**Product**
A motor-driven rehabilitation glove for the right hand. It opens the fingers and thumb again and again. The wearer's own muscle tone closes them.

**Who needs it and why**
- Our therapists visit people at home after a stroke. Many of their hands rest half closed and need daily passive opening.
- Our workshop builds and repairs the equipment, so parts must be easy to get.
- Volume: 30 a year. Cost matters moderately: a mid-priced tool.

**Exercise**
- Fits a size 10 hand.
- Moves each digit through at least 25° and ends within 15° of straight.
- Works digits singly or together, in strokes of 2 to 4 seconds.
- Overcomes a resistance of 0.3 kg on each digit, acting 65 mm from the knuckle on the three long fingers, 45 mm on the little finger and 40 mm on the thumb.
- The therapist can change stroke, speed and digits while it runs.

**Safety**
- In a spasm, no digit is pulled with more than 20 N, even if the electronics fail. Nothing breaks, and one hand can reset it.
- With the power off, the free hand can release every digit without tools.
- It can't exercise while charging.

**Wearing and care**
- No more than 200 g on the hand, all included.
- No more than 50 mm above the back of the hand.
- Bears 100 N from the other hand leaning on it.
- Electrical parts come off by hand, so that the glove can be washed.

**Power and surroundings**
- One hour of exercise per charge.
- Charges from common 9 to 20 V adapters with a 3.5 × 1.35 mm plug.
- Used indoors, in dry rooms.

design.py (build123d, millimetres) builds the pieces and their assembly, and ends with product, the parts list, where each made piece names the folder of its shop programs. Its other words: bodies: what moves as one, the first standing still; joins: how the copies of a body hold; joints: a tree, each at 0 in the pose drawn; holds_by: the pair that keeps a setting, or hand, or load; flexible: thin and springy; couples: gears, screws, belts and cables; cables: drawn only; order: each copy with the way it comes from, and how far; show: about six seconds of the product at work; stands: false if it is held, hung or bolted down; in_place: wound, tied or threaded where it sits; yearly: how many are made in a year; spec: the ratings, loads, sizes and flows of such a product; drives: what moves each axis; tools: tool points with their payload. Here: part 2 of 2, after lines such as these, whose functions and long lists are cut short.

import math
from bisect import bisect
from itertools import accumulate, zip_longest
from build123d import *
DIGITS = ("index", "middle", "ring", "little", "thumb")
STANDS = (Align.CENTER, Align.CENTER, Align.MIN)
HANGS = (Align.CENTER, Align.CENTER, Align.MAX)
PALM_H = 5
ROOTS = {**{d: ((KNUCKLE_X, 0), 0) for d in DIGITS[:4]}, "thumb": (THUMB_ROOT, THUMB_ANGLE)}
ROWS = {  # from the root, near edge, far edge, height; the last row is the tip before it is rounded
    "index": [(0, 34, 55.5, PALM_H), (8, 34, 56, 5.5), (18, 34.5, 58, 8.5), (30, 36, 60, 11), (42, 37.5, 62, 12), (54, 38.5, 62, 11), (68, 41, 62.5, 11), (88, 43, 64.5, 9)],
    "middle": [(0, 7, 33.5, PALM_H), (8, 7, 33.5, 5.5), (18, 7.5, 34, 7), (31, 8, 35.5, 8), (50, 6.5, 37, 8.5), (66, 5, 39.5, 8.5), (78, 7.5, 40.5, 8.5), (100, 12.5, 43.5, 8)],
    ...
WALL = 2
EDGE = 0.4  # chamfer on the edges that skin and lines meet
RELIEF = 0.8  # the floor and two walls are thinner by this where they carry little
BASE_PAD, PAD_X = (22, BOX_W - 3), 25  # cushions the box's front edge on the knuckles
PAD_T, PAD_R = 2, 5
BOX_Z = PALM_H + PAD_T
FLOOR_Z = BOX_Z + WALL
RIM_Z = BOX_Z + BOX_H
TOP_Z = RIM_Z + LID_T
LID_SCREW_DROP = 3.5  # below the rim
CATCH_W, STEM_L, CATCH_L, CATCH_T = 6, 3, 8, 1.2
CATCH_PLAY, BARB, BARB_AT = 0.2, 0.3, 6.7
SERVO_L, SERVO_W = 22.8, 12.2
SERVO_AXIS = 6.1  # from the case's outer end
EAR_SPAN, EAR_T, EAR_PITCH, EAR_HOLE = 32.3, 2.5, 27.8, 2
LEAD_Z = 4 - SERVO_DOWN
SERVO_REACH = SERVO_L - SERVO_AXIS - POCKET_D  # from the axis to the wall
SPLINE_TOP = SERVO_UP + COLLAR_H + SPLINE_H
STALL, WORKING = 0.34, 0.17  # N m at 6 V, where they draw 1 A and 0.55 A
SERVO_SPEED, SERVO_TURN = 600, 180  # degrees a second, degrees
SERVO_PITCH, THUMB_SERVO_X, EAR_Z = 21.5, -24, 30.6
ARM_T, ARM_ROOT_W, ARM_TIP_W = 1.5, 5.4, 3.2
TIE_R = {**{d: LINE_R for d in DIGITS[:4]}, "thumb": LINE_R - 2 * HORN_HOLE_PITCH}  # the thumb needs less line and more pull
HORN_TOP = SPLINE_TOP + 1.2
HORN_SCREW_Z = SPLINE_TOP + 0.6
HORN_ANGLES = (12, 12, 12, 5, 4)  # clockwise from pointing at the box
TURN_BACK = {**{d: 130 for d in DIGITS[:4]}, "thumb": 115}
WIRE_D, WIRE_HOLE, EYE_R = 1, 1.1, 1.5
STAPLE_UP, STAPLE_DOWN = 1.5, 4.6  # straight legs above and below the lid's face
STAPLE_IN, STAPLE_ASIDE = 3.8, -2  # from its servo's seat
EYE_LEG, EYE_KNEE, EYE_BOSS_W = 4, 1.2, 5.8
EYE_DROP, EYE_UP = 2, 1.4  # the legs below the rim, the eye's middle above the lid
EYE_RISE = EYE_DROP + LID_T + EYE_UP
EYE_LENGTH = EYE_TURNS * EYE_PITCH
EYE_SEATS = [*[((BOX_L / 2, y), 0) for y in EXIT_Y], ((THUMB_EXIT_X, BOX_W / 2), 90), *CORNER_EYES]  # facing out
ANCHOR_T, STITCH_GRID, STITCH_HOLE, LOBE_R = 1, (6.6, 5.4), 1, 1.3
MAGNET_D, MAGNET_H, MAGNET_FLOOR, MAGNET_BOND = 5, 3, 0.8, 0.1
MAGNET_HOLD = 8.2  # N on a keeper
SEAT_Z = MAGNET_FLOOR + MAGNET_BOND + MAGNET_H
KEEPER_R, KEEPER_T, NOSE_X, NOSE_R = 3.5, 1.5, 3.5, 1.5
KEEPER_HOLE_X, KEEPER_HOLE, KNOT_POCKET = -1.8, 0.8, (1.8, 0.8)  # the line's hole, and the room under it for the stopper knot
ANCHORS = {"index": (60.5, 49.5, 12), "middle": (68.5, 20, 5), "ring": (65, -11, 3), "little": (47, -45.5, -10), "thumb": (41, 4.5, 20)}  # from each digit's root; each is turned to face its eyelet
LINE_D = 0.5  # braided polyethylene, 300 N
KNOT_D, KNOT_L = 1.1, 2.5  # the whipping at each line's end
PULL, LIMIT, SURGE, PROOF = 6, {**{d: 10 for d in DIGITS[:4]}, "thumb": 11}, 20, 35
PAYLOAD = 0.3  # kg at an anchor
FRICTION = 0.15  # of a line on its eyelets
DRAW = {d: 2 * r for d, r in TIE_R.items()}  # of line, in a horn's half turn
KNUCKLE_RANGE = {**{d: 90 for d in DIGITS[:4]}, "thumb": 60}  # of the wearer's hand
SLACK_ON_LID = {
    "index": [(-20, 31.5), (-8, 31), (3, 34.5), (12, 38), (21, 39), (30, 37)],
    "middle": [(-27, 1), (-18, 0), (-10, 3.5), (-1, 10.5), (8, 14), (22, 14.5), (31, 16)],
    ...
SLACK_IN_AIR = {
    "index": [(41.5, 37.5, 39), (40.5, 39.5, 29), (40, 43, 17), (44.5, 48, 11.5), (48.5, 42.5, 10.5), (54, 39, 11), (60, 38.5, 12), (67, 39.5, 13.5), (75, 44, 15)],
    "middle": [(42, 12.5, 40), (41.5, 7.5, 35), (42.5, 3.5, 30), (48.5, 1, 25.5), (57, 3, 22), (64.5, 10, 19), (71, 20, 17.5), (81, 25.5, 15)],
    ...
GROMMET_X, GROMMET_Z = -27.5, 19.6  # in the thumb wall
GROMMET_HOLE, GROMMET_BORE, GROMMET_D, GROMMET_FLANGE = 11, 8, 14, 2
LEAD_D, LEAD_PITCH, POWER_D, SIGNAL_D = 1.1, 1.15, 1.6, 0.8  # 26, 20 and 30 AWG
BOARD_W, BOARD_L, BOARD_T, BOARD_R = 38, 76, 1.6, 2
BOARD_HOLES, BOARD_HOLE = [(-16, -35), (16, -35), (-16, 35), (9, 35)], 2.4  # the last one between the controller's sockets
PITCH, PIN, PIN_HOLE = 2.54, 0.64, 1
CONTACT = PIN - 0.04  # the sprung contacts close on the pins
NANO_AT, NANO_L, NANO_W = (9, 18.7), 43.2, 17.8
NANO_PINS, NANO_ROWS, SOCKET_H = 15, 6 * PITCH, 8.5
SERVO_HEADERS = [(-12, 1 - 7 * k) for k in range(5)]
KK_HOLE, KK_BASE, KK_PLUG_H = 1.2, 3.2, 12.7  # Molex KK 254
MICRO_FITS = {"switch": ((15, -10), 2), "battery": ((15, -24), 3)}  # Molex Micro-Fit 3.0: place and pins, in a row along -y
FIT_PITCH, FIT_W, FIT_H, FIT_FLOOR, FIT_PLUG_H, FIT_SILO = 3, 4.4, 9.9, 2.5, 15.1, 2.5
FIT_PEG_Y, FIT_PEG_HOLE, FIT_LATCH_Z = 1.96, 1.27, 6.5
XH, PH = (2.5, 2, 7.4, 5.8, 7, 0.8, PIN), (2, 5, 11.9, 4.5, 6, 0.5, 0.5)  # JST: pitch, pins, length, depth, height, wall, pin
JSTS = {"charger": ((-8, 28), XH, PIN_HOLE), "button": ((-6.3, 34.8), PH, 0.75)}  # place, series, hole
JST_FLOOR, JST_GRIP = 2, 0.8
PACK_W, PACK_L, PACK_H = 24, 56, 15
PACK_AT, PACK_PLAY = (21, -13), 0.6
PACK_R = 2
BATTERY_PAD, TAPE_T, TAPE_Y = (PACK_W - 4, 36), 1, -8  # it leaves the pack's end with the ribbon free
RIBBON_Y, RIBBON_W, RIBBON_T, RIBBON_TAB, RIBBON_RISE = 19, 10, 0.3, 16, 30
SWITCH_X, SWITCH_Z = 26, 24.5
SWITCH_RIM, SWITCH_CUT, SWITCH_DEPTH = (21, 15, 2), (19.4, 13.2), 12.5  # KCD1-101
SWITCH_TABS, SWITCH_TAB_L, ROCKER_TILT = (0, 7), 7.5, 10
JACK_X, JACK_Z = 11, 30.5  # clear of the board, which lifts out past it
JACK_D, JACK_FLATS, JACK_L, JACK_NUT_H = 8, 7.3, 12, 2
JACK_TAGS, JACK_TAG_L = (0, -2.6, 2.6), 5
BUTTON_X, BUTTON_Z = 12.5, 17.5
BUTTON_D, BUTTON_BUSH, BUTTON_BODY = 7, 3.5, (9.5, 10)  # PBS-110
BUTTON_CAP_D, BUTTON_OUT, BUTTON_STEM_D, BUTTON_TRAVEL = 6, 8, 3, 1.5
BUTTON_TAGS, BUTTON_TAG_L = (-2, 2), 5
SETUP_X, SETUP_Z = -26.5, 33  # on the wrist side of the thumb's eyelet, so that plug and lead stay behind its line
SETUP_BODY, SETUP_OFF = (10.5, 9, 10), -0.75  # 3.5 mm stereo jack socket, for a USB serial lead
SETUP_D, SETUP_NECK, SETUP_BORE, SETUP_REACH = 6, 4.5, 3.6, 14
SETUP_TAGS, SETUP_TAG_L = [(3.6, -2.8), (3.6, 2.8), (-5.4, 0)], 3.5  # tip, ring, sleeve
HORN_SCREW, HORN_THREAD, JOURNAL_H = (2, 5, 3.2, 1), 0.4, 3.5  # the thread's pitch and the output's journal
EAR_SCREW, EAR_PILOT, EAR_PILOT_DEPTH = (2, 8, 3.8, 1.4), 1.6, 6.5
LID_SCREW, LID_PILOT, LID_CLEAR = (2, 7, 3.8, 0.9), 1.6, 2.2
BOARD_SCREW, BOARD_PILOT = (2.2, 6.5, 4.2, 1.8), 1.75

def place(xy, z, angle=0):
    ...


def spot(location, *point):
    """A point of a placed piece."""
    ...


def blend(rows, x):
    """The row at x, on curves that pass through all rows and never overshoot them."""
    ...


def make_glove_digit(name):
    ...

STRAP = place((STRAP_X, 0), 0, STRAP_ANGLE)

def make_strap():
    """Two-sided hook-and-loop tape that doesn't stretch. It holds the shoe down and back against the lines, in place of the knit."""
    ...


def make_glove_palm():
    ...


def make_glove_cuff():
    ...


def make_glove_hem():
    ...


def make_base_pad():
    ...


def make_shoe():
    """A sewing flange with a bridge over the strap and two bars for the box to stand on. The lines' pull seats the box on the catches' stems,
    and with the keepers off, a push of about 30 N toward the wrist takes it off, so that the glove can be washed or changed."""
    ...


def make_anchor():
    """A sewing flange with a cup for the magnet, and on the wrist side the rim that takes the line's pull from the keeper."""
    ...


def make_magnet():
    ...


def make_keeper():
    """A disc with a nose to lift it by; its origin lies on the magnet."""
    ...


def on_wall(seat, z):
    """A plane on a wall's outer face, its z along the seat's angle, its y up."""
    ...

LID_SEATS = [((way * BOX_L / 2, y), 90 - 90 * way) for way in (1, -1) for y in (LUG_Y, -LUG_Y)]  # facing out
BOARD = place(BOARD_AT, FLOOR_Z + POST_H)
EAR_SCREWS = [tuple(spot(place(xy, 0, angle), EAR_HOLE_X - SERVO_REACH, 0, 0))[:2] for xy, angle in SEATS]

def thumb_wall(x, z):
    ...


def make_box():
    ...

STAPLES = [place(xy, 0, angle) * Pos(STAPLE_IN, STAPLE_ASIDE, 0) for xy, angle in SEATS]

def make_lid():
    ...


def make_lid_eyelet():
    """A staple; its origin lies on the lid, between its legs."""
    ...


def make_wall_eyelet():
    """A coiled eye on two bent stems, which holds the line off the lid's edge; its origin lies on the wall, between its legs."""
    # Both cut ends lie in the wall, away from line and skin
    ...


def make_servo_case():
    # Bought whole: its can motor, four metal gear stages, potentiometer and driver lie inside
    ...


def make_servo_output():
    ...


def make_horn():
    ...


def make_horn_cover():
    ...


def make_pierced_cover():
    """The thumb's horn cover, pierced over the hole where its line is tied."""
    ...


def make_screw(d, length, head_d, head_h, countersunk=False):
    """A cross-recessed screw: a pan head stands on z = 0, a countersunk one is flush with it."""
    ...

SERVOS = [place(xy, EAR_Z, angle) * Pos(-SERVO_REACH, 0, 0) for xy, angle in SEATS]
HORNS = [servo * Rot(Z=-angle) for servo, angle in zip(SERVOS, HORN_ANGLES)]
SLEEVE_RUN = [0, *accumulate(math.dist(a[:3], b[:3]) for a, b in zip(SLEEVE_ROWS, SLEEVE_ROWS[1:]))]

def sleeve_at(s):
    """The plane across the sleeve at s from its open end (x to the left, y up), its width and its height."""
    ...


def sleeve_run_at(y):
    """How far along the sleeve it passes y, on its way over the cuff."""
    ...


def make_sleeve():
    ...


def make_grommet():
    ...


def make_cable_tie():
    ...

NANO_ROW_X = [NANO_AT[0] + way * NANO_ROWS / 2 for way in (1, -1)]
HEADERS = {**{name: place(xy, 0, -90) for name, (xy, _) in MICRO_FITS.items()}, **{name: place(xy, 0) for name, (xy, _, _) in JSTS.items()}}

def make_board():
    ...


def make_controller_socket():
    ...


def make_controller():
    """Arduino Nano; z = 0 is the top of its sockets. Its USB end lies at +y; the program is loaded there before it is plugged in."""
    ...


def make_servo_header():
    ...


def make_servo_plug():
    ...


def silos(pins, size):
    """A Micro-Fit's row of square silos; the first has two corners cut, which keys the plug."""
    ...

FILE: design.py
def make_power_header(pins):
    with BuildPart() as header:
        Box(pins * FIT_PITCH + 3.65, FIT_W, FIT_H, align=STANDS)
        extrude(Pos(Z=FIT_FLOOR) * silos(pins, FIT_SILO + 0.1), amount=FIT_H, dir=(0, 0, 1), mode=Mode.SUBTRACT)
        with BuildSketch(Plane.YZ):  # the ramp that the latch hooks under
            Polygon((-FIT_W / 2, FIT_LATCH_Z), (-FIT_W / 2, FIT_H - 0.5), (-FIT_W / 2 - 0.8, FIT_LATCH_Z + 0.4), (-FIT_W / 2 - 0.8, FIT_LATCH_Z), align=None)
        extrude(amount=0.7, both=True)
        with Locations((0, 0, -3.2)), GridLocations(FIT_PITCH, 0, pins, 1):
            Box(PIN, PIN, 11.5, align=STANDS)
        with Locations((0, FIT_PEG_Y)), GridLocations((pins + 1) * FIT_PITCH, 0, 2, 1):
            Cylinder(FIT_PEG_HOLE / 2 - 0.05, 6)
    return header.part


def make_power_plug(pins):
    """z = 0 is the floor of its header."""
    mouth, hook, face = FIT_H - FIT_FLOOR, FIT_LATCH_Z - FIT_FLOOR - 0.05, -FIT_W / 2
    with BuildPart() as plug:
        extrude(silos(pins, FIT_SILO), amount=mouth, dir=(0, 0, 1))
        with Locations((0, 0, mouth)):
            Box(pins * FIT_PITCH + 0.85, FIT_W, FIT_PLUG_H - mouth, align=STANDS)
        with BuildSketch(Plane.YZ):  # latch
            Polygon((face, 11), (face, 12), (face - 0.9, 12), (face - 0.9, FIT_PLUG_H), (face - 1.7, FIT_PLUG_H), (face - 1.7, hook - 1.5),
                    (face - 0.9, hook - 1.5), (face - 0.3, hook), (face - 0.9, hook), (face - 0.9, 11), align=None)
        extrude(amount=1.7, both=True)
        with GridLocations(FIT_PITCH, 0, pins, 1):
            Box(CONTACT, CONTACT, 6.5, align=STANDS, mode=Mode.SUBTRACT)
        with Locations((0, 0, FIT_PLUG_H)), GridLocations(FIT_PITCH, 0, pins, 1):
            Box(2.2, 2.2, 2, align=HANGS, mode=Mode.SUBTRACT)
    return plug.part


def make_small_header(pitch, pins, length, depth, height, wall, pin):
    with BuildPart() as header:
        with Locations((0, -0.5, 0)):
            Box(length, depth, height, align=STANDS)
        with Locations((0, -0.5, JST_FLOOR)):
            Box(length - 2 * wall, depth - 2 * wall, height, align=STANDS, mode=Mode.SUBTRACT)
        with Locations((0, (depth - wall) / 2 - 0.5, JST_FLOOR + 1)), GridLocations((pins - 1) * pitch + 0.9, 0, 2, 1):  # keyways
            Box(1.2, wall + 0.2, height, align=STANDS, mode=Mode.SUBTRACT)
        with Locations((0, 0, -3.2)), GridLocations(pitch, 0, pins, 1):
            Box(pin, pin, height + 2.4, align=STANDS)
    return header.part


def make_small_plug(pitch, pins, length, depth, height, wall, pin):
    """z = 0 is the floor of its header."""
    top, contact = height + JST_GRIP, pin - (PIN - CONTACT)
    with BuildPart() as plug:
        with Locations((0, -0.5, 0)):
            Box(length - 2 * wall - 0.1, depth - 2 * wall - 0.1, top, align=STANDS)
        with Locations((0, -0.5, top)):
            Box(length - 0.1, depth - 1, 1, align=HANGS)
        with Locations((0, (depth - wall) / 2 - 0.6, 1.2)), GridLocations((pins - 1) * pitch + 0.9, 0, 2, 1):  # keys
            Box(1, wall, top - 1.2, align=STANDS)
        with GridLocations(pitch, 0, pins, 1):
            Box(contact, contact, height - 2.5, align=STANDS, mode=Mode.SUBTRACT)
        with Locations((0, 0, top)), GridLocations(pitch, 0, pins, 1):
            Box(pitch - 0.7, pitch - 0.5, 2, align=HANGS, mode=Mode.SUBTRACT)
    return plug.part


def make_battery():
    """Two pouch cells and their protection board in one wrap; the leads leave its top at -y."""
    with BuildPart() as pack:
        Box(PACK_W, PACK_L, PACK_H, align=STANDS)
        fillet(pack.edges(), PACK_R)
    return pack.part


def make_battery_ribbon():
    """Stuck round the pack's free end and doubled into a tab, which peels the pack off its pad."""
    with BuildPart() as ribbon:
        with BuildSketch(Plane.XZ):
            with Locations((0, PACK_H / 2)):
                RectangleRounded(PACK_W + 2 * RIBBON_T, PACK_H + 2 * RIBBON_T, PACK_R + RIBBON_T)
                RectangleRounded(PACK_W, PACK_H, PACK_R, mode=Mode.SUBTRACT)
            with Locations((-PACK_W / 4, PACK_H + RIBBON_T / 10)):
                Rectangle(RIBBON_TAB, RIBBON_T, rotation=RIBBON_RISE, align=(Align.MIN, Align.MIN))
        extrude(amount=RIBBON_W / 2, both=True)
    return ribbon.part


def make_battery_pad():
    with BuildPart() as pad:
        with BuildSketch():
            RectangleRounded(*BATTERY_PAD, PAD_R)
        extrude(amount=TAPE_T)
    return pad.part


def make_switch_housing():
    (length, width, rim), (cut_l, cut_w) = SWITCH_RIM, SWITCH_CUT
    end = cut_l / 2 - 0.25
    with BuildPart() as housing:
        Box(length, width, rim, align=STANDS)
        fillet(housing.edges().filter_by(Axis.Z), 1)
        chamfer(housing.edges().group_by(Axis.Z)[-1], 0.5)
        Box(2 * end, cut_w - 0.5, SWITCH_DEPTH, align=HANGS)
        with BuildSketch(Plane.XZ):  # snap wedges
            Polygon((end, -WALL + 0.1), (end, -8), (end + 0.8, -WALL - 0.4), (end + 0.3, -WALL - 0.05), align=None)
            mirror(about=Plane.YZ)
        extrude(amount=3, both=True)
        with Locations((0, 0, -4.6)):
            Box(cut_l - 2.5, cut_w - 1.7, length, align=STANDS, mode=Mode.SUBTRACT)
        with Locations(Location((0, 0, rim / 2), (90, 0, 0))):
            Cylinder(0.65, cut_w - 0.8, mode=Mode.SUBTRACT)
        with Locations(*[(x, 0, -SWITCH_DEPTH) for x in SWITCH_TABS]):
            Box(0.8, 4.8, SWITCH_TAB_L, align=HANGS)
    return housing.part


def make_switch_rocker():
    """Level; its origin is its pivot."""
    r, top = SWITCH_CUT[0] / 2 - 1.4, SWITCH_RIM[2] / 2 + 0.3
    rise = top + r * math.tan(math.radians(ROCKER_TILT))
    with BuildPart() as rocker:
        with BuildSketch(Plane.XZ):
            Circle(r)
            Polygon((0, top), (-r, rise), (-r, -2), (r, -2), (r, rise), align=None, mode=Mode.INTERSECT)
        extrude(amount=SWITCH_CUT[1] / 2 - 1, both=True)
        Cylinder(0.6, SWITCH_CUT[1] - 0.9, rotation=(90, 0, 0))
    return rocker.part


def make_charging_socket():
    with BuildPart() as socket:
        Cylinder(JACK_D / 2, JACK_L, align=HANGS)
        Box(JACK_D, JACK_FLATS, 2 * JACK_L, mode=Mode.INTERSECT)
        Cylinder(5.1, 1.5, align=STANDS)
        chamfer(socket.edges().group_by(Axis.Z)[-1], 0.5)
        with Locations((0, 0, -7.5)):  # for a 3.5 x 1.35 barrel plug
            Cylinder(1.95, 9, align=STANDS, mode=Mode.SUBTRACT)
            Cylinder(0.65, 8, align=STANDS)
        with Locations(*[(0, y, -JACK_L) for y in JACK_TAGS]):
            Box(1.6, 0.3, JACK_TAG_L, align=HANGS)
    return socket.part


def make_setup_socket():
    """z = 0 is the wall's inner face."""
    with BuildPart() as socket:
        with Locations((SETUP_OFF, 0)):
            Box(*SETUP_BODY, align=HANGS)
        chamfer(socket.edges().filter_by(Axis.Z), 0.5)
        Cylinder(SETUP_D / 2, SETUP_NECK, align=STANDS)
        chamfer(socket.edges().group_by(Axis.Z)[-1], EDGE)
        with Locations((0, 0, SETUP_NECK)):
            Hole(SETUP_BORE / 2, SETUP_REACH)
        with Locations(*[(*xy, -SETUP_BODY[2]) for xy in SETUP_TAGS]):
            Box(0.3, 1.2, SETUP_TAG_L, align=HANGS)
    return socket.part


def make_panel_nut(d):
    with BuildPart() as nut:
        with BuildSketch():
            RegularPolygon(d / 2 + 1, 6, major_radius=False)
            Circle(d / 2, mode=Mode.SUBTRACT)
        extrude(amount=-JACK_NUT_H)
    return nut.part


def make_button_body():
    """z = 0 is the wall's outer face."""
    body_d, body_l = BUTTON_BODY
    with BuildPart() as body:
        with Locations((0, 0, -WALL)):
            Cylinder(body_d / 2, body_l, align=HANGS)
            Cylinder(BUTTON_D / 2, WALL + BUTTON_BUSH, align=STANDS)
        chamfer(body.edges().group_by(Axis.Z)[-1], EDGE)
        with Locations((0, 0, BUTTON_BUSH)):
            Hole(BUTTON_STEM_D / 2 + 0.05, BUTTON_OUT + BUTTON_TRAVEL)
        with Locations(*[(x, 0, -WALL - body_l) for x in BUTTON_TAGS]):
            Box(0.4, 2, BUTTON_TAG_L, align=HANGS)
    return body.part


def make_button_plunger():
    with BuildPart() as plunger:
        with Locations((0, 0, BUTTON_OUT)):
            Cylinder(BUTTON_CAP_D / 2, BUTTON_OUT - BUTTON_BUSH - BUTTON_TRAVEL, align=HANGS)
            fillet(plunger.edges().group_by(Axis.Z)[-1], 1)
            Cylinder(BUTTON_STEM_D / 2, BUTTON_OUT + WALL, align=HANGS)
    return plunger.part


# Places

DIGIT_AT = {d: place(xy, 0, angle) for d, (xy, angle) in ROOTS.items()}
ANCHOR_AT = {d: DIGIT_AT[d] * place((s, t), blend(ROWS[d], s)[3], turn) for d, (s, t, turn) in ANCHORS.items()}
KEEPER_AT = {d: at * Pos(Z=SEAT_Z) for d, at in ANCHOR_AT.items()}
LID_EYES = [Pos(Z=TOP_Z) * staple for staple in STAPLES]
WALL_EYES = [place(xy, RIM_Z - EYE_DROP, angle) for xy, angle in EYE_SEATS]
DECK = BOARD * Pos(Z=BOARD_T)
SERVO_PLUGS = [DECK * Pos(*xy, KK_BASE) for xy in SERVO_HEADERS]
PLUGS = {name: DECK * at * Pos(Z=FIT_FLOOR if name in MICRO_FITS else JST_FLOOR) for name, at in HEADERS.items()}
PACK = place(PACK_AT, FLOOR_Z - RELIEF + TAPE_T)
SWITCH = thumb_wall(SWITCH_X, SWITCH_Z).location * Rot(Z=90)
JACK = thumb_wall(JACK_X, JACK_Z).location
BUTTON = thumb_wall(BUTTON_X, BUTTON_Z).location
SETUP = thumb_wall(SETUP_X, SETUP_Z).location * Pos(Z=-WALL)
GROMMET = thumb_wall(GROMMET_X, GROMMET_Z).location

if __name__ == "__main__":
    case, output, horn, cover, anchor = make_servo_case(), make_servo_output(), make_horn(), make_horn_cover(), make_anchor()
    ear_screw, horn_screw, board_screw = make_screw(*EAR_SCREW), make_screw(*HORN_SCREW), make_screw(*BOARD_SCREW)
    lid_screw, lid_eyelet, wall_eyelet = make_screw(*LID_SCREW, countersunk=True), make_lid_eyelet(), make_wall_eyelet()
    strip, servo_header, servo_plug = make_controller_socket(), make_servo_header(), make_servo_plug()
    magnet, keeper = make_magnet(), make_keeper()
    assembly = Compound(children=[
        Location() * make_glove_palm(),  # Glove palm-1
        Location() * make_glove_cuff(),  # Glove cuff-1
        Location() * make_glove_hem(),  # Glove hem-1
        DIGIT_AT["index"] * make_glove_digit("index"),  # Glove index-1
        DIGIT_AT["middle"] * make_glove_digit("middle"),  # Glove middle-1
        DIGIT_AT["ring"] * make_glove_digit("ring"),  # Glove ring-1
        DIGIT_AT["little"] * make_glove_digit("little"),  # Glove little-1
        DIGIT_AT["thumb"] * make_glove_digit("thumb"),  # Glove thumb-1
        *[ANCHOR_AT[d] * anchor for d in DIGITS],  # Anchor
        *[KEEPER_AT[d] * Pos(Z=-MAGNET_H) * magnet for d in DIGITS],  # Magnet
        *[KEEPER_AT[d] * keeper for d in DIGITS],  # Keeper
        STRAP * make_strap(),  # Strap-1
        Pos(Z=PALM_H) * make_shoe(),  # Shoe-1
        Pos(PAD_X, 0, PALM_H) * make_base_pad(),  # Base pad-1
        Pos(Z=BOX_Z) * make_box(),  # Box-1
        Pos(Z=RIM_Z) * make_lid(),  # Lid-1
        *[on_wall(seat, RIM_Z - LID_SCREW_DROP).location * lid_screw for seat in LID_SEATS],  # Lid screw
        *[at * lid_eyelet for at in LID_EYES],  # Lid eyelet
        *[at * wall_eyelet for at in WALL_EYES],  # Wall eyelet
        *[at * case for at in SERVOS],  # Servo case
        *[at * output for at in HORNS],  # Servo output
        *[at * horn for at in HORNS],  # Horn
        *[at * cover for at in HORNS[:4]],  # Horn cover
        HORNS[4] * make_pierced_cover(),  # Pierced cover-1
        *[at * Pos(Z=HORN_SCREW_Z) * horn_screw for at in HORNS],  # Horn screw
        *[Pos(*xy, EAR_Z + EAR_T) * ear_screw for xy in EAR_SCREWS],  # Ear screw
        Location() * make_sleeve(),  # Sleeve-1
        GROMMET * make_grommet(),  # Grommet-1
        GROMMET * Pos(Z=-WALL - GROMMET_FLANGE) * make_cable_tie(),  # Cable tie-1
        BOARD * make_board(),  # Board-1
        *[DECK * Pos(*xy) * board_screw for xy in BOARD_HOLES],  # Board screw
        *[DECK * Pos(x, NANO_AT[1]) * strip for x in NANO_ROW_X],  # Controller socket
        DECK * Pos(*NANO_AT, SOCKET_H) * make_controller(),  # Controller-1
        *[DECK * Pos(*xy) * servo_header for xy in SERVO_HEADERS],  # Servo header
        *[at * servo_plug for at in SERVO_PLUGS],  # Servo plug
        DECK * HEADERS["switch"] * make_power_header(MICRO_FITS["switch"][1]),  # Power header-1
        PLUGS["switch"] * make_power_plug(MICRO_FITS["switch"][1]),  # Power plug-1
        DECK * HEADERS["battery"] * make_power_header(MICRO_FITS["battery"][1]),  # Battery header-1
        PLUGS["battery"] * make_power_plug(MICRO_FITS["battery"][1]),  # Battery plug-1
        DECK * HEADERS["charger"] * make_small_header(*XH),  # Charger header-1
        PLUGS["charger"] * make_small_plug(*XH),  # Charger plug-1
        DECK * HEADERS["button"] * make_small_header(*PH),  # Button header-1
        PLUGS["button"] * make_small_plug(*PH),  # Button plug-1
        PACK * Pos(0, TAPE_Y, -TAPE_T) * make_battery_pad(),  # Battery pad-1
        PACK * make_battery(),  # Battery-1
        PACK * Pos(Y=RIBBON_Y) * make_battery_ribbon(),  # Battery ribbon-1
        SWITCH * make_switch_housing(),  # Switch housing-1
        SWITCH * Pos(Z=SWITCH_RIM[2] / 2) * Rot(Y=-ROCKER_TILT) * make_switch_rocker(),  # Switch rocker-1
        JACK * make_charging_socket(),  # Charging socket-1
        JACK * Pos(Z=-WALL) * make_panel_nut(JACK_D),  # Socket nut-1
        BUTTON * make_button_body(),  # Button body-1
        BUTTON * make_button_plunger(),  # Button plunger-1
        BUTTON * Pos(Z=JACK_NUT_H) * Rot(Z=30) * make_panel_nut(BUTTON_D),  # Button nut-1
        SETUP * make_setup_socket(),  # Setup socket-1
        SETUP * Pos(Z=WALL + JACK_NUT_H) * make_panel_nut(SETUP_D),  # Setup nut-1
    ])


# Cables


def thread(points, start=None, end=None):
    """A cable's way through (body, point): at each point it heads from the one before to the one after."""
    spots = [Vector(p) for _, p in points]
    steps = [(b - a).normalized() for a, b in zip(spots, spots[1:])]
    ways = [Vector(start or steps[0]), *(a + b for a, b in zip(steps, steps[1:])), Vector(end or steps[-1])]
    return [[body, [round(v, 2) for v in p], [round(v, 3) for v in way.normalized()]] for (body, _), p, way in zip(points, spots, ways)]


def wire(colour, d, points, start=None, end=None):
    return {"d": d, "finish": f"{colour} plastic", "through": thread([("frame", p) for p in points], start, end)}


def tendon(k, name):
    """The line from its horn through both eyelets and down through its keeper."""
    eye, keeper = WALL_EYES[k], KEEPER_AT[name]
    lying = TOP_Z + LINE_D * (2 if name == "thumb" else 1)  # the thumb's line crosses over the others
    if name == "thumb":  # from a stopper knot under the arm, up through the cover
        knot = [(-0.8, 0, -ARM_T - 0.9), (0, 0, -ARM_T / 2), (0.6, -0.3, 0.8), (3, -1, 0.8), (6.8, -0.4, 0.3)]
    else:
        knot = [(2.3, 0, -0.4), (1.2, 0, -ARM_T - 0.5), (0, 0, -ARM_T / 2), (1.2, 0, 0.5), (2.6, 0, -0.4)]
    horn = [spot(HORNS[k], TIE_R[name] + x, y, HORN_TOP + z) for x, y, z in knot]
    lid = [spot(LID_EYES[k], 0.5, 0, STAPLE_UP), *[(x, y, lying) for x, y in SLACK_ON_LID[name]],
           *[spot(eye, x, 0, EYE_RISE - 0.3) for x in (0, EYE_KNEE + EYE_LENGTH + 0.3)]]
    # Its stopper knot is melted flat and glued into the keeper's pocket
    down = [spot(keeper, x, 0, z) for x, z in ((-KEEPER_R, KEEPER_T + KNOT_D / 2), (KEEPER_HOLE_X - 0.4, KEEPER_T + LINE_D), (KEEPER_HOLE_X, KEEPER_T - 0.2), (KEEPER_HOLE_X, LINE_D))]
    way = (Vector(SLACK_IN_AIR[name][-1]) - down[0]).normalized()
    whipping = [down[0] + way * (KNOT_D + KNOT_L), down[0] + way * KNOT_D]
    on_digit = lambda points: [(f"{name} anchor", p) for p in points]
    line = [(f"{name} horn", p) for p in horn] + [("frame", p) for p in lid] + on_digit(SLACK_IN_AIR[name] + whipping + down)
    return [{"d": d, "finish": "white cord", "through": thread(points)} for d, points in ((LINE_D, line), (KNOT_D, on_digit(whipping)))]


def servo_lead(k):
    """Ground, supply and signal side by side: from the servo, along the sleeve at a level of its own, down into its plug.
    The contacts are pushed into the plug after the lead is threaded."""
    rank = 4 - k  # the farthest servo takes the nearest plug
    servo, plug, level = SERVOS[k], SERVO_PLUGS[rank], (rank - 2) * LEAD_PITCH
    if k < 4:
        out = [spot(servo, -SERVO_AXIS + x, 0, LEAD_Z) for x in (1.5, -0.3)]
        s = sleeve_run_at(out[0].Y)
        middle = sleeve_at(s)[0].origin
        out.append(Vector(min(middle.X + 3.5, out[1].X - 3), out[0].Y + 0.8, middle.Z + level))
        first, twists = s + 8, []
    else:  # the thumb's lead turns on edge under its servo's ear, and into the sleeve's open end
        out = [spot(servo, -SERVO_AXIS + x, y, LEAD_Z + z) for x, y, z in ((1.5, 0, 0), (-0.3, 0.1, 0), (-1.7, 2, 0.3), (-1.6, 5.5, 0.3), (0.3, 10, -1))]
        first, twists = 8, [0, 0, 65, 90, 55]
    count = round((SLEEVE_RUN[-1] - first) / 5)
    along = [sleeve_at(first + (SLEEVE_RUN[-1] - first) * i / count)[0].origin + Vector(0, 0, level) for i in range(count + 1)]
    top = spot(plug, 0, 0, KK_PLUG_H)
    high = top.Z + 3.4 + rank * LEAD_PITCH
    rising = [(GROMMET_X, 30 + 0.7 * level, GROMMET_Z + level + 1.5), (GROMMET_X + 1, 20 + 0.7 * level, high - 5), (top.X, 11, high - 0.5)]
    flat = [(top.X, top.Y + 4 + 3.5 * i, high) for i in range(2 * rank + 1, -1, -1)]
    inside = [*map(Vector, rising + flat), Vector(top.X, top.Y + 1.2, high - 1.2), top, top - Vector(0, 0, 2)]
    middle = out + along + inside
    ways = [Vector(way) for _, _, way in thread([("frame", p) for p in middle])[:-2]]
    across = [Vector(0, 0, 1).cross(way).normalized().rotate(Axis((0, 0, 0), way), twist) * LEAD_PITCH for way, twist in zip_longest(ways, twists, fillvalue=0)]
    across += [Vector(PITCH, 0, 0)] * 2
    return [wire(colour, LEAD_D, [p + side * n for p, side in zip(middle, across)], end=(0, 0, -1)) for n, colour in ((1, "brown"), (0, "red"), (-1, "orange"))]


def plug_wire(colour, d, start, way, between, plug, pin):
    """A wire that ends in a plug's contact."""
    if plug in MICRO_FITS:
        x, top = (pin - (MICRO_FITS[plug][1] + 1) / 2) * FIT_PITCH, FIT_PLUG_H
    else:
        pitch, pins, _, _, height, *_ = JSTS[plug][1]
        x, top = (pin - (pins + 1) / 2) * pitch, height + JST_GRIP
    return wire(colour, d, [start, *between, *[spot(PLUGS[plug], x, 0, top + z) for z in (0, -2)]], way, (0, 0, -1))


def battery_lead(colour, d, pin):
    start = spot(PACK, -3 * pin, 4 - PACK_L / 2, PACK_H)
    plug = spot(PLUGS["battery"], (pin - 2) * FIT_PITCH, 0, FIT_PLUG_H)
    arch = [Vector(start.X, start.Y, plug.Z), *[Vector(start.X, start.Y, plug.Z + 4.8) * (1 - t) + (plug + Vector(0, 0, 4.8)) * t for t in (0.35, 0.65)]]
    return plug_wire(colour, d, start, UP, arch, "battery", pin)


def setup_wire(colour, pin, way, between):
    """From a tag of the set-up socket to the button's plug."""
    return plug_wire(colour, SIGNAL_D, spot(SETUP, *SETUP_TAGS[pin - 1], 1 - SETUP_BODY[2] - SETUP_TAG_L), way, between, "button", pin)


UP, OUT, IN = (0, 0, 1), (0, 1, 0), (0, -1, 0)
GLOVE = {"bought": "knitted work glove, size 10, nitrile coated", "material": "fabric", "finish": "#1562ae rubber"}
SERVO = "hobby servo micro 14 g, SG90 case pattern, metal gears as the MG92B, 0.34 N m and 1 A stalled at 6 V, 180 deg, 300 mm lead"
COVER = {"bought": "heat-shrink tube 4.8 mm, 9 long", "material": "rubber", "finish": "#26262a rubber", "grams": 0.05}
ROCKER = "rocker switch KCD1-101, snap-in, 1-pole, 6 A"
PUSH = "push button switch PBS-110, momentary, M7 neck with nut, 1 A"
BARREL = "DC charging socket for a 3.5 x 1.35 plug, M8 neck with nut, 24 V 1 A"
SERIAL = "serial socket for a 3.5 mm three-pole jack plug, M6 neck with nut, 30 V 0.5 A"
HEADER, PLUG = {"material": "PA6", "finish": "white plastic"}, {"material": "PA6", "finish": "ivory plastic"}
MICRO_FIT = {"material": "PA6", "finish": "black plastic"}
GREY = {"material": "PETG", "finish": "#b4bcbc plastic"}
BRIGHT = {"material": "stainless steel 304", "finish": "stainless steel"}  # cold-drawn wire


def copies(piece, count):
    return [f"{piece}-{k + 1}" for k in range(count)]


def bought_screw(name, size, pitch, countersunk=False):
    d, length, _, head_h = size
    return {"bought": f"{name} {d} x {length}", "material": "steel", "finish": "zinc steel", "grams": 0.15,
            "threads": [{"male": True, "d": d, "pitch": pitch, "from": [0, 0, -head_h if countersunk else 0], "to": [0, 0, -length]}]}


def put(what, way, travel=30):
    return {"put": what, "from": [round(v, 4) for v in way], "travel": travel}


EXITS = {d: spot(at, EYE_KNEE + EYE_LENGTH / 2, 0, EYE_RISE - EYE_R / 2) for d, at in zip(DIGITS, WALL_EYES)}  # where the lines ride
KNUCKLES = {d: Axis(spot(DIGIT_AT[d], 0, sum(ROWS[d][0][1:3]) / 2, PALM_H), DIGIT_AT[d].y_axis.direction) for d in DIGITS}


def line_span(name, angle):
    """The taut line from its wall eyelet to its anchor, with the digit closed by an angle."""
    knuckle, tie = KNUCKLES[name], spot(KEEPER_AT[name], KEEPER_HOLE_X - KEEPER_HOLE / 2, 0, KEEPER_T + LINE_D / 2)
    return knuckle.position + (tie - knuckle.position).rotate(knuckle, angle) - EXITS[name]


def paid_out(name, angle):
    return line_span(name, angle).length - line_span(name, 0).length

def short_of_straight(name):
    """The bend that is left in a digit when its horn turns back."""
    eye, r = Vector(SERVO_REACH + STAPLE_IN, STAPLE_ASIDE), TIE_R[name]
    undrawn = eye.length + r - (eye - Vector(r, 0).rotate(Axis.Z, -TURN_BACK[name])).length
    return next(angle for angle in range(KNUCKLE_RANGE[name]) if paid_out(name, angle + 0.5) > undrawn)


def release(name, angle):
    """The pull that tips a keeper over its rim, with the digit closed by an angle. Each is tried straight on a spring balance: 12 to 14 N."""
    rise = math.radians(90 - (-line_span(name, angle)).get_angle(Vector(UP).rotate(KNUCKLES[name], angle)))
    lever = KEEPER_T * math.cos(rise) + (KEEPER_R + KEEPER_HOLE_X - KEEPER_HOLE / 2) * math.sin(rise) + LINE_D / 2
    return MAGNET_HOLD * KEEPER_R / lever


STROKE = {d: SERVO_TURN - angle for d, angle in zip(DIGITS, HORN_ANGLES)}
# A digit closes until its line is taut; closed further, as in a fist or a spasm, it pulls its keeper off. These are the angles of the glove
# as drawn, which bends in its top cloth. A hand's joints lie about 10 mm deeper: there the horns' draw gives the last 40 degrees or so
# of opening, and asks less torque
CLOSED = {d: max(angle for angle in range(KNUCKLE_RANGE[d] + 1) if paid_out(d, angle) <= DRAW[d]) for d in DIGITS}
LEVER = {d: round(paid_out(d, 1) / math.radians(1)) for d in DIGITS}  # of a line about its straight knuckle


def digit_joints(k, name):
    """The servo's axis, and the knuckle. The wearer's hand is the load that closes a digit and holds it."""
    knuckle = {"type": "hinge", "at": list(KNUCKLES[name].position), "flexes": f"Glove {name}-1", "lifted": True}
    across, closed = KNUCKLES[name].direction, CLOSED[name]
    return [
        {"name": f"{name} servo", "type": "hinge", "on": "frame", "moves": f"{name} horn", "at": list(spot(SERVOS[k], 0, 0, SPLINE_TOP)), "axis": [0, 0, -1],
         "range": [-HORN_ANGLES[k], STROKE[name]], "after": {f"{name} closing": closed}},
        {**knuckle, "name": f"{name} closing", "on": "frame", "moves": name, "axis": list(across), "range": [0, KNUCKLE_RANGE[name]], "holds_by": "load"},
        {**knuckle, "name": f"{name} opening", "on": name, "moves": f"{name} anchor", "axis": list(-across),
         "range": [math.floor(-HORN_ANGLES[k] * closed / STROKE[name]), closed]},
    ]


def opened(*names):
    """Digits at the end of the exercise's stroke."""
    turns = {d: TURN_BACK[d] - HORN_ANGLES[DIGITS.index(d)] for d in names}
    return {**{f"{d} servo": turn for d, turn in turns.items()},
            **{f"{d} closing": round(turn * CLOSED[d] / STROKE[d]) + short_of_straight(d) for d, turn in turns.items()}}


def servo_torque(k, name, moment):
    """The most that a servo needs on its way, in N mm, against a moment at the knuckle: the line's lever there shrinks as the digit closes,
    the horn is a crank, and the line drags round both eyelets."""
    r, eye = TIE_R[name], LID_EYES[k].position
    to_eye, over_lid = eye - spot(SERVOS[k], 0, 0, TOP_Z - EAR_Z), EXITS[name] - eye
    reach, needs = to_eye.length, []
    for angle in range(CLOSED[name]):
        span = reach + r - paid_out(name, angle + 0.5)
        horn = to_eye.rotate(Axis.Z, -math.degrees(math.acos((reach ** 2 + r ** 2 - span ** 2) / (2 * reach * r)))) * (r / reach)
        run = (to_eye - horn).normalized()
        lever = (paid_out(name, angle + 1) - paid_out(name, angle)) / math.radians(1)
        wrap = math.radians(run.get_angle(over_lid) + over_lid.get_angle(line_span(name, angle)))
        needs.append(moment / lever * math.exp(FRICTION * wrap) * horn.cross(run).length)
    return round(max(needs))


def eyelet_load(k, name):
    """What a jerk on a line puts on its wall eyelet, with the digit held closed."""
    back, down = (LID_EYES[k].position - EXITS[name]).normalized(), line_span(name, CLOSED[name]).normalized()
    pull = SURGE * (back * math.exp(FRICTION * math.radians(180 - back.get_angle(down))) + down)
    return {"on": f"Wall eyelet-{k + 1}", "newtons": round(pull.length), "way": list(pull.normalized()), "at": list(EXITS[name])}


TOOLS = {d: spot(ANCHOR_AT[d], 0, 0, ANCHOR_T) for d in DIGITS}
NEEDED = {d: servo_torque(k, d, 9.81 * PAYLOAD * (TOOLS[d] - KNUCKLES[d].position).length) for k, d in enumerate(DIGITS)}
HORN_PULL = round(SURGE * math.exp(FRICTION * math.pi / 2))  # N at a horn in that jerk
assert all(LIMIT[d] < release(d, angle) < SURGE for d in DIGITS for angle in (0, CLOSED[d])), "the controller must back off before a keeper lets go"
HAND_CLOSED = {**{f"{d} servo": 0 for d in DIGITS}, **{f"{d} closing": CLOSED[d] for d in DIGITS}}
COVERS = [*copies("Horn cover", 4), "Pierced cover-1"]
SMALL_HEADERS, SMALL_PLUGS = ([*copies(f"Servo {part}", 5), f"Charger {part}-1", f"Button {part}-1"] for part in ("header", "plug"))
POWER_HEADERS, POWER_PLUGS = ([f"Power {part}-1", f"Battery {part}-1"] for part in ("header", "plug"))
product = {
    "name": "Servo-driven rehabilitation glove",
    "yearly": 30,
    "pieces": {
        "Box": {"folder": "box", **GREY},
        "Lid": {"folder": "lid", **GREY},
        "Anchor": {"folder": "anchor", "material": "PA12", "finish": "black plastic"},
        "Keeper": {"folder": "keeper", "material": "stainless steel 430", "finish": "blackened steel"},
        "Shoe": {"folder": "shoe", "material": "PA12", "finish": "black plastic"},
        "Lid eyelet": {"folder": "lid_eyelet", **BRIGHT},
        "Wall eyelet": {"folder": "wall_eyelet", **BRIGHT},
        "Base pad": {"folder": "base_pad", "material": "foam", "finish": "dark grey foam"},
        "Battery pad": {"folder": "battery_pad", "material": "foam", "finish": "dark grey foam"},
        "Board": {"folder": "board", "material": "FR4", "finish": "green plastic"},
        "Glove palm": {**GLOVE, "grams": 10},
        **{f"Glove {d}": {**GLOVE, "grams": 2.6} for d in DIGITS},
        "Glove cuff": {**GLOVE, "finish": "#10805e fabric", "grams": 4.5},
        "Glove hem": {**GLOVE, "finish": "#1a4288 fabric", "grams": 0.5},
        "Strap": {"bought": "two-sided hook-and-loop strap 16 mm, low profile, 290 long", "material": "fabric", "finish": "black fabric", "grams": 2.5},
        "Magnet": {"bought": "MAGNET 5x3"},  # neodymium N52, nickel-plated
        "Servo case": {"bought": SERVO, "material": "PC", "finish": "#122a90 plastic", "grams": 13},
        "Servo output": {"bought": SERVO, "material": "brass", "finish": "brass", "grams": 0.8,
                         "threads": [{"male": False, "d": HORN_SCREW[0], "pitch": HORN_THREAD, "from": [0, 0, SPLINE_TOP - HORN_SCREW[1] - 0.5], "to": [0, 0, SPLINE_TOP]}]},
        "Horn": {"bought": "single-arm horn for a 21-tooth 4.8 mm spline", "material": "PA6", "finish": "white plastic", "grams": 0.25},
        "Horn cover": COVER,
        "Pierced cover": COVER,
        "Horn screw": bought_screw("pan head machine screw", HORN_SCREW, HORN_THREAD),
        "Ear screw": bought_screw("thread-forming pan head screw", EAR_SCREW, -0.8),
        "Lid screw": bought_screw("thread-forming countersunk screw", LID_SCREW, -0.8, countersunk=True),
        "Board screw": bought_screw("thread-forming pan head screw", BOARD_SCREW, -0.8),
        "Sleeve": {"bought": "expandable braided polyester sleeve 12 mm, 200 long", "material": "fabric", "finish": "#1c1a1a fabric", "grams": 2},
        "Grommet": {"bought": "rubber grommet for an 11 mm hole, 11 x 8, 2 mm panel", "material": "rubber", "finish": "black rubber", "grams": 0.7},
        "Cable tie": {"bought": "cable tie 2.5 x 100, nylon, 80 N", "material": "PA6", "finish": "white plastic", "grams": 0.15, "flexible": True},
        "Controller": {"bought": "Arduino Nano v3 controller module, 7 to 12 V", "material": "FR4", "finish": "#146c94 plastic", "grams": 6},
        "Controller socket": {"bought": "pin header, female 1x15, 2.54 mm pitch, 8.5 mm high", "material": "PBT-GF30", "finish": "black plastic", "grams": 1.1},
        "Servo header": {"bought": "Molex KK 254 header connector, 3 pins, keyed, 4 A", **HEADER, "grams": 0.4},
        "Servo plug": {"bought": "Molex KK 254 plug connector, 3 contacts, keyed, 4 A", **PLUG, "grams": 0.5},
        "Power header": {"bought": "Molex Micro-Fit 3.0 header connector, 2 pins, keyed, 7 A", **MICRO_FIT, "grams": 0.6},
        "Power plug": {"bought": "Molex Micro-Fit 3.0 plug connector, 2 contacts, keyed, latching, 7 A", **MICRO_FIT, "grams": 0.5},
        "Battery header": {"bought": "Molex Micro-Fit 3.0 header connector, 3 pins, keyed, 7 A", **MICRO_FIT, "grams": 0.8},
        "Battery plug": {"bought": "Molex Micro-Fit 3.0 plug connector, 3 contacts, keyed, latching, 7 A", **MICRO_FIT, "grams": 0.7},
        "Charger header": {"bought": "JST XH header connector, 2 pins, keyed, 3 A", **HEADER, "grams": 0.3},
        "Charger plug": {"bought": "JST XH plug connector, 2 contacts, keyed, 3 A", **PLUG, "grams": 0.3},
        "Button header": {"bought": "JST PH header connector, 5 pins, keyed, 2 A", **HEADER, "grams": 0.3},
        "Button plug": {"bought": "JST PH plug connector, 5 contacts, keyed, 2 A", **PLUG, "grams": 0.3},
        "Battery": {"bought": "lithium polymer battery pack 2S, 7.4 V 800 mAh, 5 A, with protection board, balancer and 10k thermistor", "material": "pouch cells in a wrap", "finish": "#d8b020 plastic", "grams": 40},
        "Battery ribbon": {"bought": "self-adhesive cloth tape 10 mm, 120 long", "material": "fabric", "finish": "red fabric", "grams": 0.15},
        "Switch housing": {"bought": ROCKER, "material": "PA6", "finish": "black plastic", "grams": 2.8},
        "Switch rocker": {"bought": ROCKER, "material": "PA6", "finish": "black plastic", "grams": 0.9},
        "Charging socket": {"bought": BARREL, "material": "PA6-GF30", "finish": "black plastic", "grams": 1,
                            "threads": [{"male": True, "d": JACK_D, "pitch": 0.75, "from": [0, 0, -JACK_L], "to": [0, 0, 0]}]},
        "Socket nut": {"bought": BARREL, "material": "brass", "finish": "nickel", "grams": 0.6,
                       "threads": [{"male": False, "d": JACK_D, "pitch": 0.75, "from": [0, 0, -JACK_NUT_H], "to": [0, 0, 0]}]},
        "Button body": {"bought": PUSH, "material": "PA6", "finish": "black plastic", "grams": 1.6,
                        "threads": [{"male": True, "d": BUTTON_D, "pitch": 0.75, "from": [0, 0, -WALL], "to": [0, 0, BUTTON_BUSH]}]},
        "Button plunger": {"bought": PUSH, "material": "PA6", "finish": "red plastic", "grams": 0.2},
        "Button nut": {"bought": PUSH, "material": "brass", "finish": "nickel", "grams": 0.5,
                       "threads": [{"male": False, "d": BUTTON_D, "pitch": 0.75, "from": [0, 0, -JACK_NUT_H], "to": [0, 0, 0]}]},
        "Setup socket": {"bought": SERIAL, "material": "PA6-GF30", "finish": "black plastic", "grams": 1.2,
                         "threads": [{"male": True, "d": SETUP_D, "pitch": 0.5, "from": [0, 0, 0], "to": [0, 0, SETUP_NECK]}]},
        "Setup nut": {"bought": SERIAL, "material": "brass", "finish": "nickel", "grams": 0.4,
                      "threads": [{"male": False, "d": SETUP_D, "pitch": 0.5, "from": [0, 0, -JACK_NUT_H], "to": [0, 0, 0]}]},
    },
    "bodies": {
        "frame": ["Box-1"],
        **{f"{d} horn": [f"Servo output-{k}", f"Horn-{k}", COVERS[k - 1], f"Horn screw-{k}"] for k, d in enumerate(DIGITS, 1)},
        **{d: [f"Glove {d}-1"] for d in DIGITS},
        **{f"{d} anchor": [f"Anchor-{k}", f"Magnet-{k}", f"Keeper-{k}"] for k, d in enumerate(DIGITS, 1)},
        "rocker": ["Switch rocker-1"],
        "plunger": ["Button plunger-1"],
    },
    "joins": [
        ["Shoe-1", "Glove palm-1", "sew"],  # all round; the glove's sides stay free to stretch round the hand
        ["Strap-1", "Shoe-1", "sew"], ["Strap-1", "Glove palm-1", "sew"],  # two rows at each side of the shoe, through all three
        ["Box-1", "Shoe-1", "snap"], ["Base pad-1", "Box-1", "glue"],
        ["Battery pad-1", "Box-1", "glue"], ["Battery-1", "Battery pad-1", "glue"],  # the pad is a double-sided tape that peels off
        ["Battery ribbon-1", "Battery-1", "glue"],
        *[[f"Anchor-{k}", f"Glove {d}-1", "sew"] for k, d in enumerate(DIGITS, 1)],
        *[[magnet, anchor, "glue"] for magnet, anchor in zip(copies("Magnet", 5), copies("Anchor", 5))],
        *[[keeper, magnet, "magnet"] for keeper, magnet in zip(copies("Keeper", 5), copies("Magnet", 5))],
        *[[copy, "Box-1", "glue"] for copy in copies("Servo case", 5)],  # hot-melt over the pocket's floor, 0.1 MPa at SURGE; pocket and ear screw hold without it
        *[[copy, "Box-1", "glue"] for copy in copies("Wall eyelet", len(WALL_EYES))],
        *[[copy, "Lid-1", "glue"] for copy in copies("Lid eyelet", 5)],
        *[[cover, f"Horn-{k}", "press"] for k, cover in enumerate(COVERS, 1)],  # shrunk on with hot air
        ["Grommet-1", "Box-1", "snap"], ["Cable tie-1", "Sleeve-1", "tie"],
        ["Sleeve-1", "Grommet-1", "press"],  # the braid only springs against the bore; the tie holds it
        ["Switch housing-1", "Box-1", "snap"],
        *[[copy, "Board-1", "solder"] for copy in copies("Controller socket", 2) + SMALL_HEADERS + POWER_HEADERS],
        # Plugged in by hand, and held by their sprung contacts and latches
        *[["Controller-1", copy, "press"] for copy in copies("Controller socket", 2)],
        *[[plug, header, "press"] for plug, header in zip(SMALL_PLUGS, SMALL_HEADERS)],
        *[[plug, header, "snap"] for plug, header in zip(POWER_PLUGS, POWER_HEADERS)],
    ],
    "joints": [
        *[joint for k, d in enumerate(DIGITS) for joint in digit_joints(k, d)],
        {"name": "switch", "type": "hinge", "on": "frame", "moves": "rocker", "at": list(spot(SWITCH, 0, 0, SWITCH_RIM[2] / 2)), "axis": list(SWITCH.y_axis.direction),
         "range": [0, 2 * ROCKER_TILT], "holds_by": ["Switch housing-1", "Switch rocker-1"]},
        {"name": "button", "type": "slide", "on": "frame", "moves": "plunger", "at": list(BUTTON.position), "axis": list(IN), "range": [0, BUTTON_TRAVEL]},
    ],
    # The ratio is the crank's mean one
    # The servos are sized by its worst point (servo_torque): the payload takes 0.12 to 0.14 N m on the fingers and 0.08 on the thumb.
    # The straight digit's whole moment, met already half closed, would take 0.15 to 0.16 N m, on the little finger 0.18 and on the thumb 0.11.
    "couples": [{"follows": f"{d} opening", "drive": f"{d} servo", "ratio": CLOSED[d] / STROKE[d], "cable": True} for d in DIGITS],
    "drives": [{"joint": f"{d} servo", "by": [f"Servo case-{k}", f"Servo output-{k}"], "rated": WORKING, "peak": STALL, "speed": SERVO_SPEED} for k, d in enumerate(DIGITS, 1)],
    "tools": [{"on": f"Anchor-{k}", "at": list(TOOLS[d]), "payload_kg": PAYLOAD} for k, d in enumerate(DIGITS, 1)],
    # Rails:
    #   7.4 V, 4.5 A with all servos stalled: battery, Battery plug-1, 5 A fuse, Power plug-1, rocker switch, which cuts all drives.
    #   6 V, 5 A: step-down converter on the board, for the servos alone (5 x 1 A stalled). It is off unless D8 holds it on,
    #     so a reset or the watchdog drops it, and a plugged-in adapter holds it off.
    #   5 V logic, 30 mA: the controller's own regulator, from the switched 7.4 V.
    #   9 to 20 V, 0.3 A: any double-insulated adapter, charging socket, Charger plug-1, the board's 8.4 V 0.3 A charger, the same fuse,
    #     battery. The charger reads the pack's thermistor through Battery plug-1.
    # Loads: each servo has its driver and its potentiometer inside. Its three-wire lead runs through the sleeve to Servo plug-1 to 5
    #   (thumb to index), with pulses from D2 to D6 and a shunt in its return, read by A0 to A4. There are no brakes.
    # Button: through Button plug-1 to D10. It starts the exercise, and stops it: all horns run to slack, then the 6 V rail drops.
    #   The controller does the same when a servo's current, at the angle that it is sent to, gives more than LIMIT on its line (at
    #   TURN_BACK 0.34 A, against 0.25 A at PULL), when one draws over 0.55 A for two seconds, and when A7 reads less than 7 V.
    #   When the rail is cut in mid-exercise, the digits turn the horns back.
    # Set-up socket: through Button plug-1 to RX and TX. Stroke, speed and digits are set there with a 5 V USB serial lead, with the glove running.
    "cables": [
        *[cord for k, d in enumerate(DIGITS) for cord in tendon(k, d)],
        *[core for k in range(5) for core in servo_lead(k)],
        battery_lead("red", POWER_D, 1), battery_lead("yellow", LEAD_D, 2), battery_lead("black", POWER_D, 3),
        plug_wire("red", POWER_D, spot(SWITCH, SWITCH_TABS[1], 0, -SWITCH_DEPTH - SWITCH_TAB_L), IN,
                  [(21.5, 20, 33.5), (10, 17.5, 37.2), (3.5, 10, 37.4), (2.2, -4.8, 37.3)], "switch", 1),
        plug_wire("red", POWER_D, spot(SWITCH, SWITCH_TABS[0], 0, -SWITCH_DEPTH - SWITCH_TAB_L), IN,
                  [(22, 19, 28), (13, 16, 34), (7, 9, 37.2), (6, -9, 37.3)], "switch", 2),
        plug_wire("red", LEAD_D, spot(JACK, 0, JACK_TAGS[0], -JACK_L - JACK_TAG_L), IN, [(7, 22.5, 33.5), (-10, 23.5, 35), (-20.5, 26, 31)], "charger", 1),
        plug_wire("black", LEAD_D, spot(JACK, 0, JACK_TAGS[2], -JACK_L - JACK_TAG_L), IN, [(7, 23.5, 36), (-9, 25.5, 35), (-18, 26.8, 30.5)], "charger", 2),
        plug_wire("black", LEAD_D, spot(BUTTON, BUTTON_TAGS[1], 0, -WALL - BUTTON_BODY[1] - BUTTON_TAG_L), IN,
                  [(9, 22, 22), (7, 19.5, 29), (1, 20, 31.5), (-11, 21, 31.5), (-15.5, 27, 28.5), (-17, 32.5, 27.5)], "button", 4),
        plug_wire("blue", LEAD_D, spot(BUTTON, BUTTON_TAGS[0], 0, -WALL - BUTTON_BODY[1] - BUTTON_TAG_L), IN,
                  [(12.5, 22, 22), (9, 20.8, 29.5), (1, 21.5, 31.5), (-10, 22.5, 31.5), (-13.8, 27.5, 29.5), (-15, 32.5, 27.5)], "button", 5),
        setup_wire("orange", 1, (1, 0, 0), [(-26.5, 30.8, 29.3), (-23.7, 32.6, 26.6)]),
        setup_wire("yellow", 2, (1, 0, 0), [(-26, 30.6, 34.5), (-22.8, 31, 30), (-21.3, 32.8, 26.6)]),
        setup_wire("black", 3, (1, 0, -1), [(-19.2, 31.3, 29.8), (-19.1, 33.1, 26.4)]),
    ],
    "order": [
        {"put": ["Glove palm-1", "Glove cuff-1", "Glove hem-1", *[f"Glove {d}-1" for d in DIGITS]]},
        put(copies("Anchor", 5), UP),
        put(copies("Magnet", 5), UP),
        {"put": ["Strap-1"], "in_place": "wound"},
        put(["Shoe-1"], UP),
        {"group": "drive unit", "steps": [
            {"put": ["Box-1"]},
            put(["Base pad-1"], (0, 0, -1)),
            put(["Button body-1", "Button plunger-1"], IN, 11),
            put(["Button nut-1"], OUT),
            *[put([f"Wall eyelet-{k}"], at.x_axis.direction, 10) for k, at in enumerate(WALL_EYES, 1)],
            {"group": "board", "steps": [
                {"put": ["Board-1"]},
                put(copies("Controller socket", 2) + SMALL_HEADERS + POWER_HEADERS, UP),
            ]},
            put(["@board"], UP, 45),
            put(copies("Board screw", 4), UP, 45),
            put(["Controller-1"], UP, 45),
            put(["Battery pad-1"], UP, 45),
            {"group": "battery", "steps": [{"put": ["Battery-1"]}, {"put": ["Battery ribbon-1"], "in_place": "wound"}]},
            put(["@battery"], UP, 45),
            put(["Grommet-1"], OUT),
            put(["Switch housing-1", "Switch rocker-1"], OUT),
            put(["Charging socket-1"], OUT),
            put(["Socket nut-1"], IN, 17),
            *[put([f"Servo case-{k}", f"Servo output-{k}"], -at.x_axis.direction) for k, at in enumerate(SERVOS, 1)],
            put(copies("Ear screw", 5), UP),
            {"put": ["Sleeve-1"], "in_place": "threaded"},
            {"put": ["Cable tie-1"], "in_place": "tied"},
            put(SMALL_PLUGS + POWER_PLUGS, UP),
            {"put": ["Setup socket-1"], "path": [[0, -SETUP_NECK - 1, 0], [0, 0, 30]]},
            put(["Setup nut-1"], OUT),
            {"group": "lid", "steps": [{"put": ["Lid-1"]}, put(copies("Lid eyelet", 5), UP)]},
            put(["@lid"], UP),
            *[put([f"Lid screw-{k}"], on_wall(seat, 0).z_dir, 15) for k, seat in enumerate(LID_SEATS, 1)],
            *[step for k, at in enumerate(HORNS, 1) for step in (
                {"group": f"horn {k}", "steps": [{"put": [f"Horn-{k}"]}, put([COVERS[k - 1]], at.x_axis.direction, 15)]},
                put([f"@horn {k}"], UP))],
            put(copies("Horn screw", 5), UP),
        ]},
        {"put": ["@drive unit"], "path": [[-CATCH_L - 1.5 * CATCH_PLAY, 0, 0], [0, 0, 40]]},
        put(copies("Keeper", 5), UP),
    ],
    "show": [
        {"move": {"switch": 2 * ROCKER_TILT, "button": BUTTON_TRAVEL}, "seconds": 0.2},
        {"move": {"button": 0, **HAND_CLOSED}, "seconds": 0.8},
        *[{"move": opened(d), "seconds": 0.6} for d in DIGITS],
        {"move": HAND_CLOSED, "seconds": 1},
        {"move": opened(*DIGITS), "seconds": 1.2},
        {"move": {f"{d} {joint}": 0 for d in DIGITS for joint in ("servo", "closing")}, "seconds": 0.6},
    ],
    "stands": False,  # in use it is worn on the hand
    "spec": {
        "grams": 200,
        "volts": 7.4,
        "run_hours": 1,
        "work": [
            *[{"drive": f"{d} servo", "by": "motor", "out": f"{d} opening", "travel": CLOSED[d], "newtons": PULL * LEVER[d], "rated": 1000 * WORKING} for d in DIGITS],
            *[{"drive": f"{d} servo", "by": "motor", "out": f"{d} servo", "travel": STROKE[d], "newtons": NEEDED[d], "rated": 1000 * WORKING} for d in DIGITS],
        ],
        "loads": [
            *[{"on": f"Anchor-{k}", "newtons": PROOF, "way": list(-line_span(d, 0).normalized())} for k, d in enumerate(DIGITS, 1)],
            *[eyelet_load(k, d) for k, d in enumerate(DIGITS)],
            *[{"on": f"Servo case-{k}", "newtons": HORN_PULL, "way": list(at.x_axis.direction), "at": list(spot(at, 0, 0, HORN_TOP))} for k, at in enumerate(SERVOS, 1)],
            *[{"on": f"Lid eyelet-{k}", "newtons": HORN_PULL, "way": list(-at.y_axis.direction), "at": list(spot(at, 0, -EYE_R, STAPLE_UP))} for k, at in enumerate(LID_EYES, 1)],
            {"on": "Lid-1", "newtons": 100, "way": [0, 0, -1], "at": [0, 0, TOP_Z]},  # the other hand leans on it
            {"on": "Servo case-5", "newtons": 50, "way": [1, 0, 0], "at": list(spot(SERVOS[4], 0, SERVO_W / 2, 0))},  # a knock
        ],
    },
}
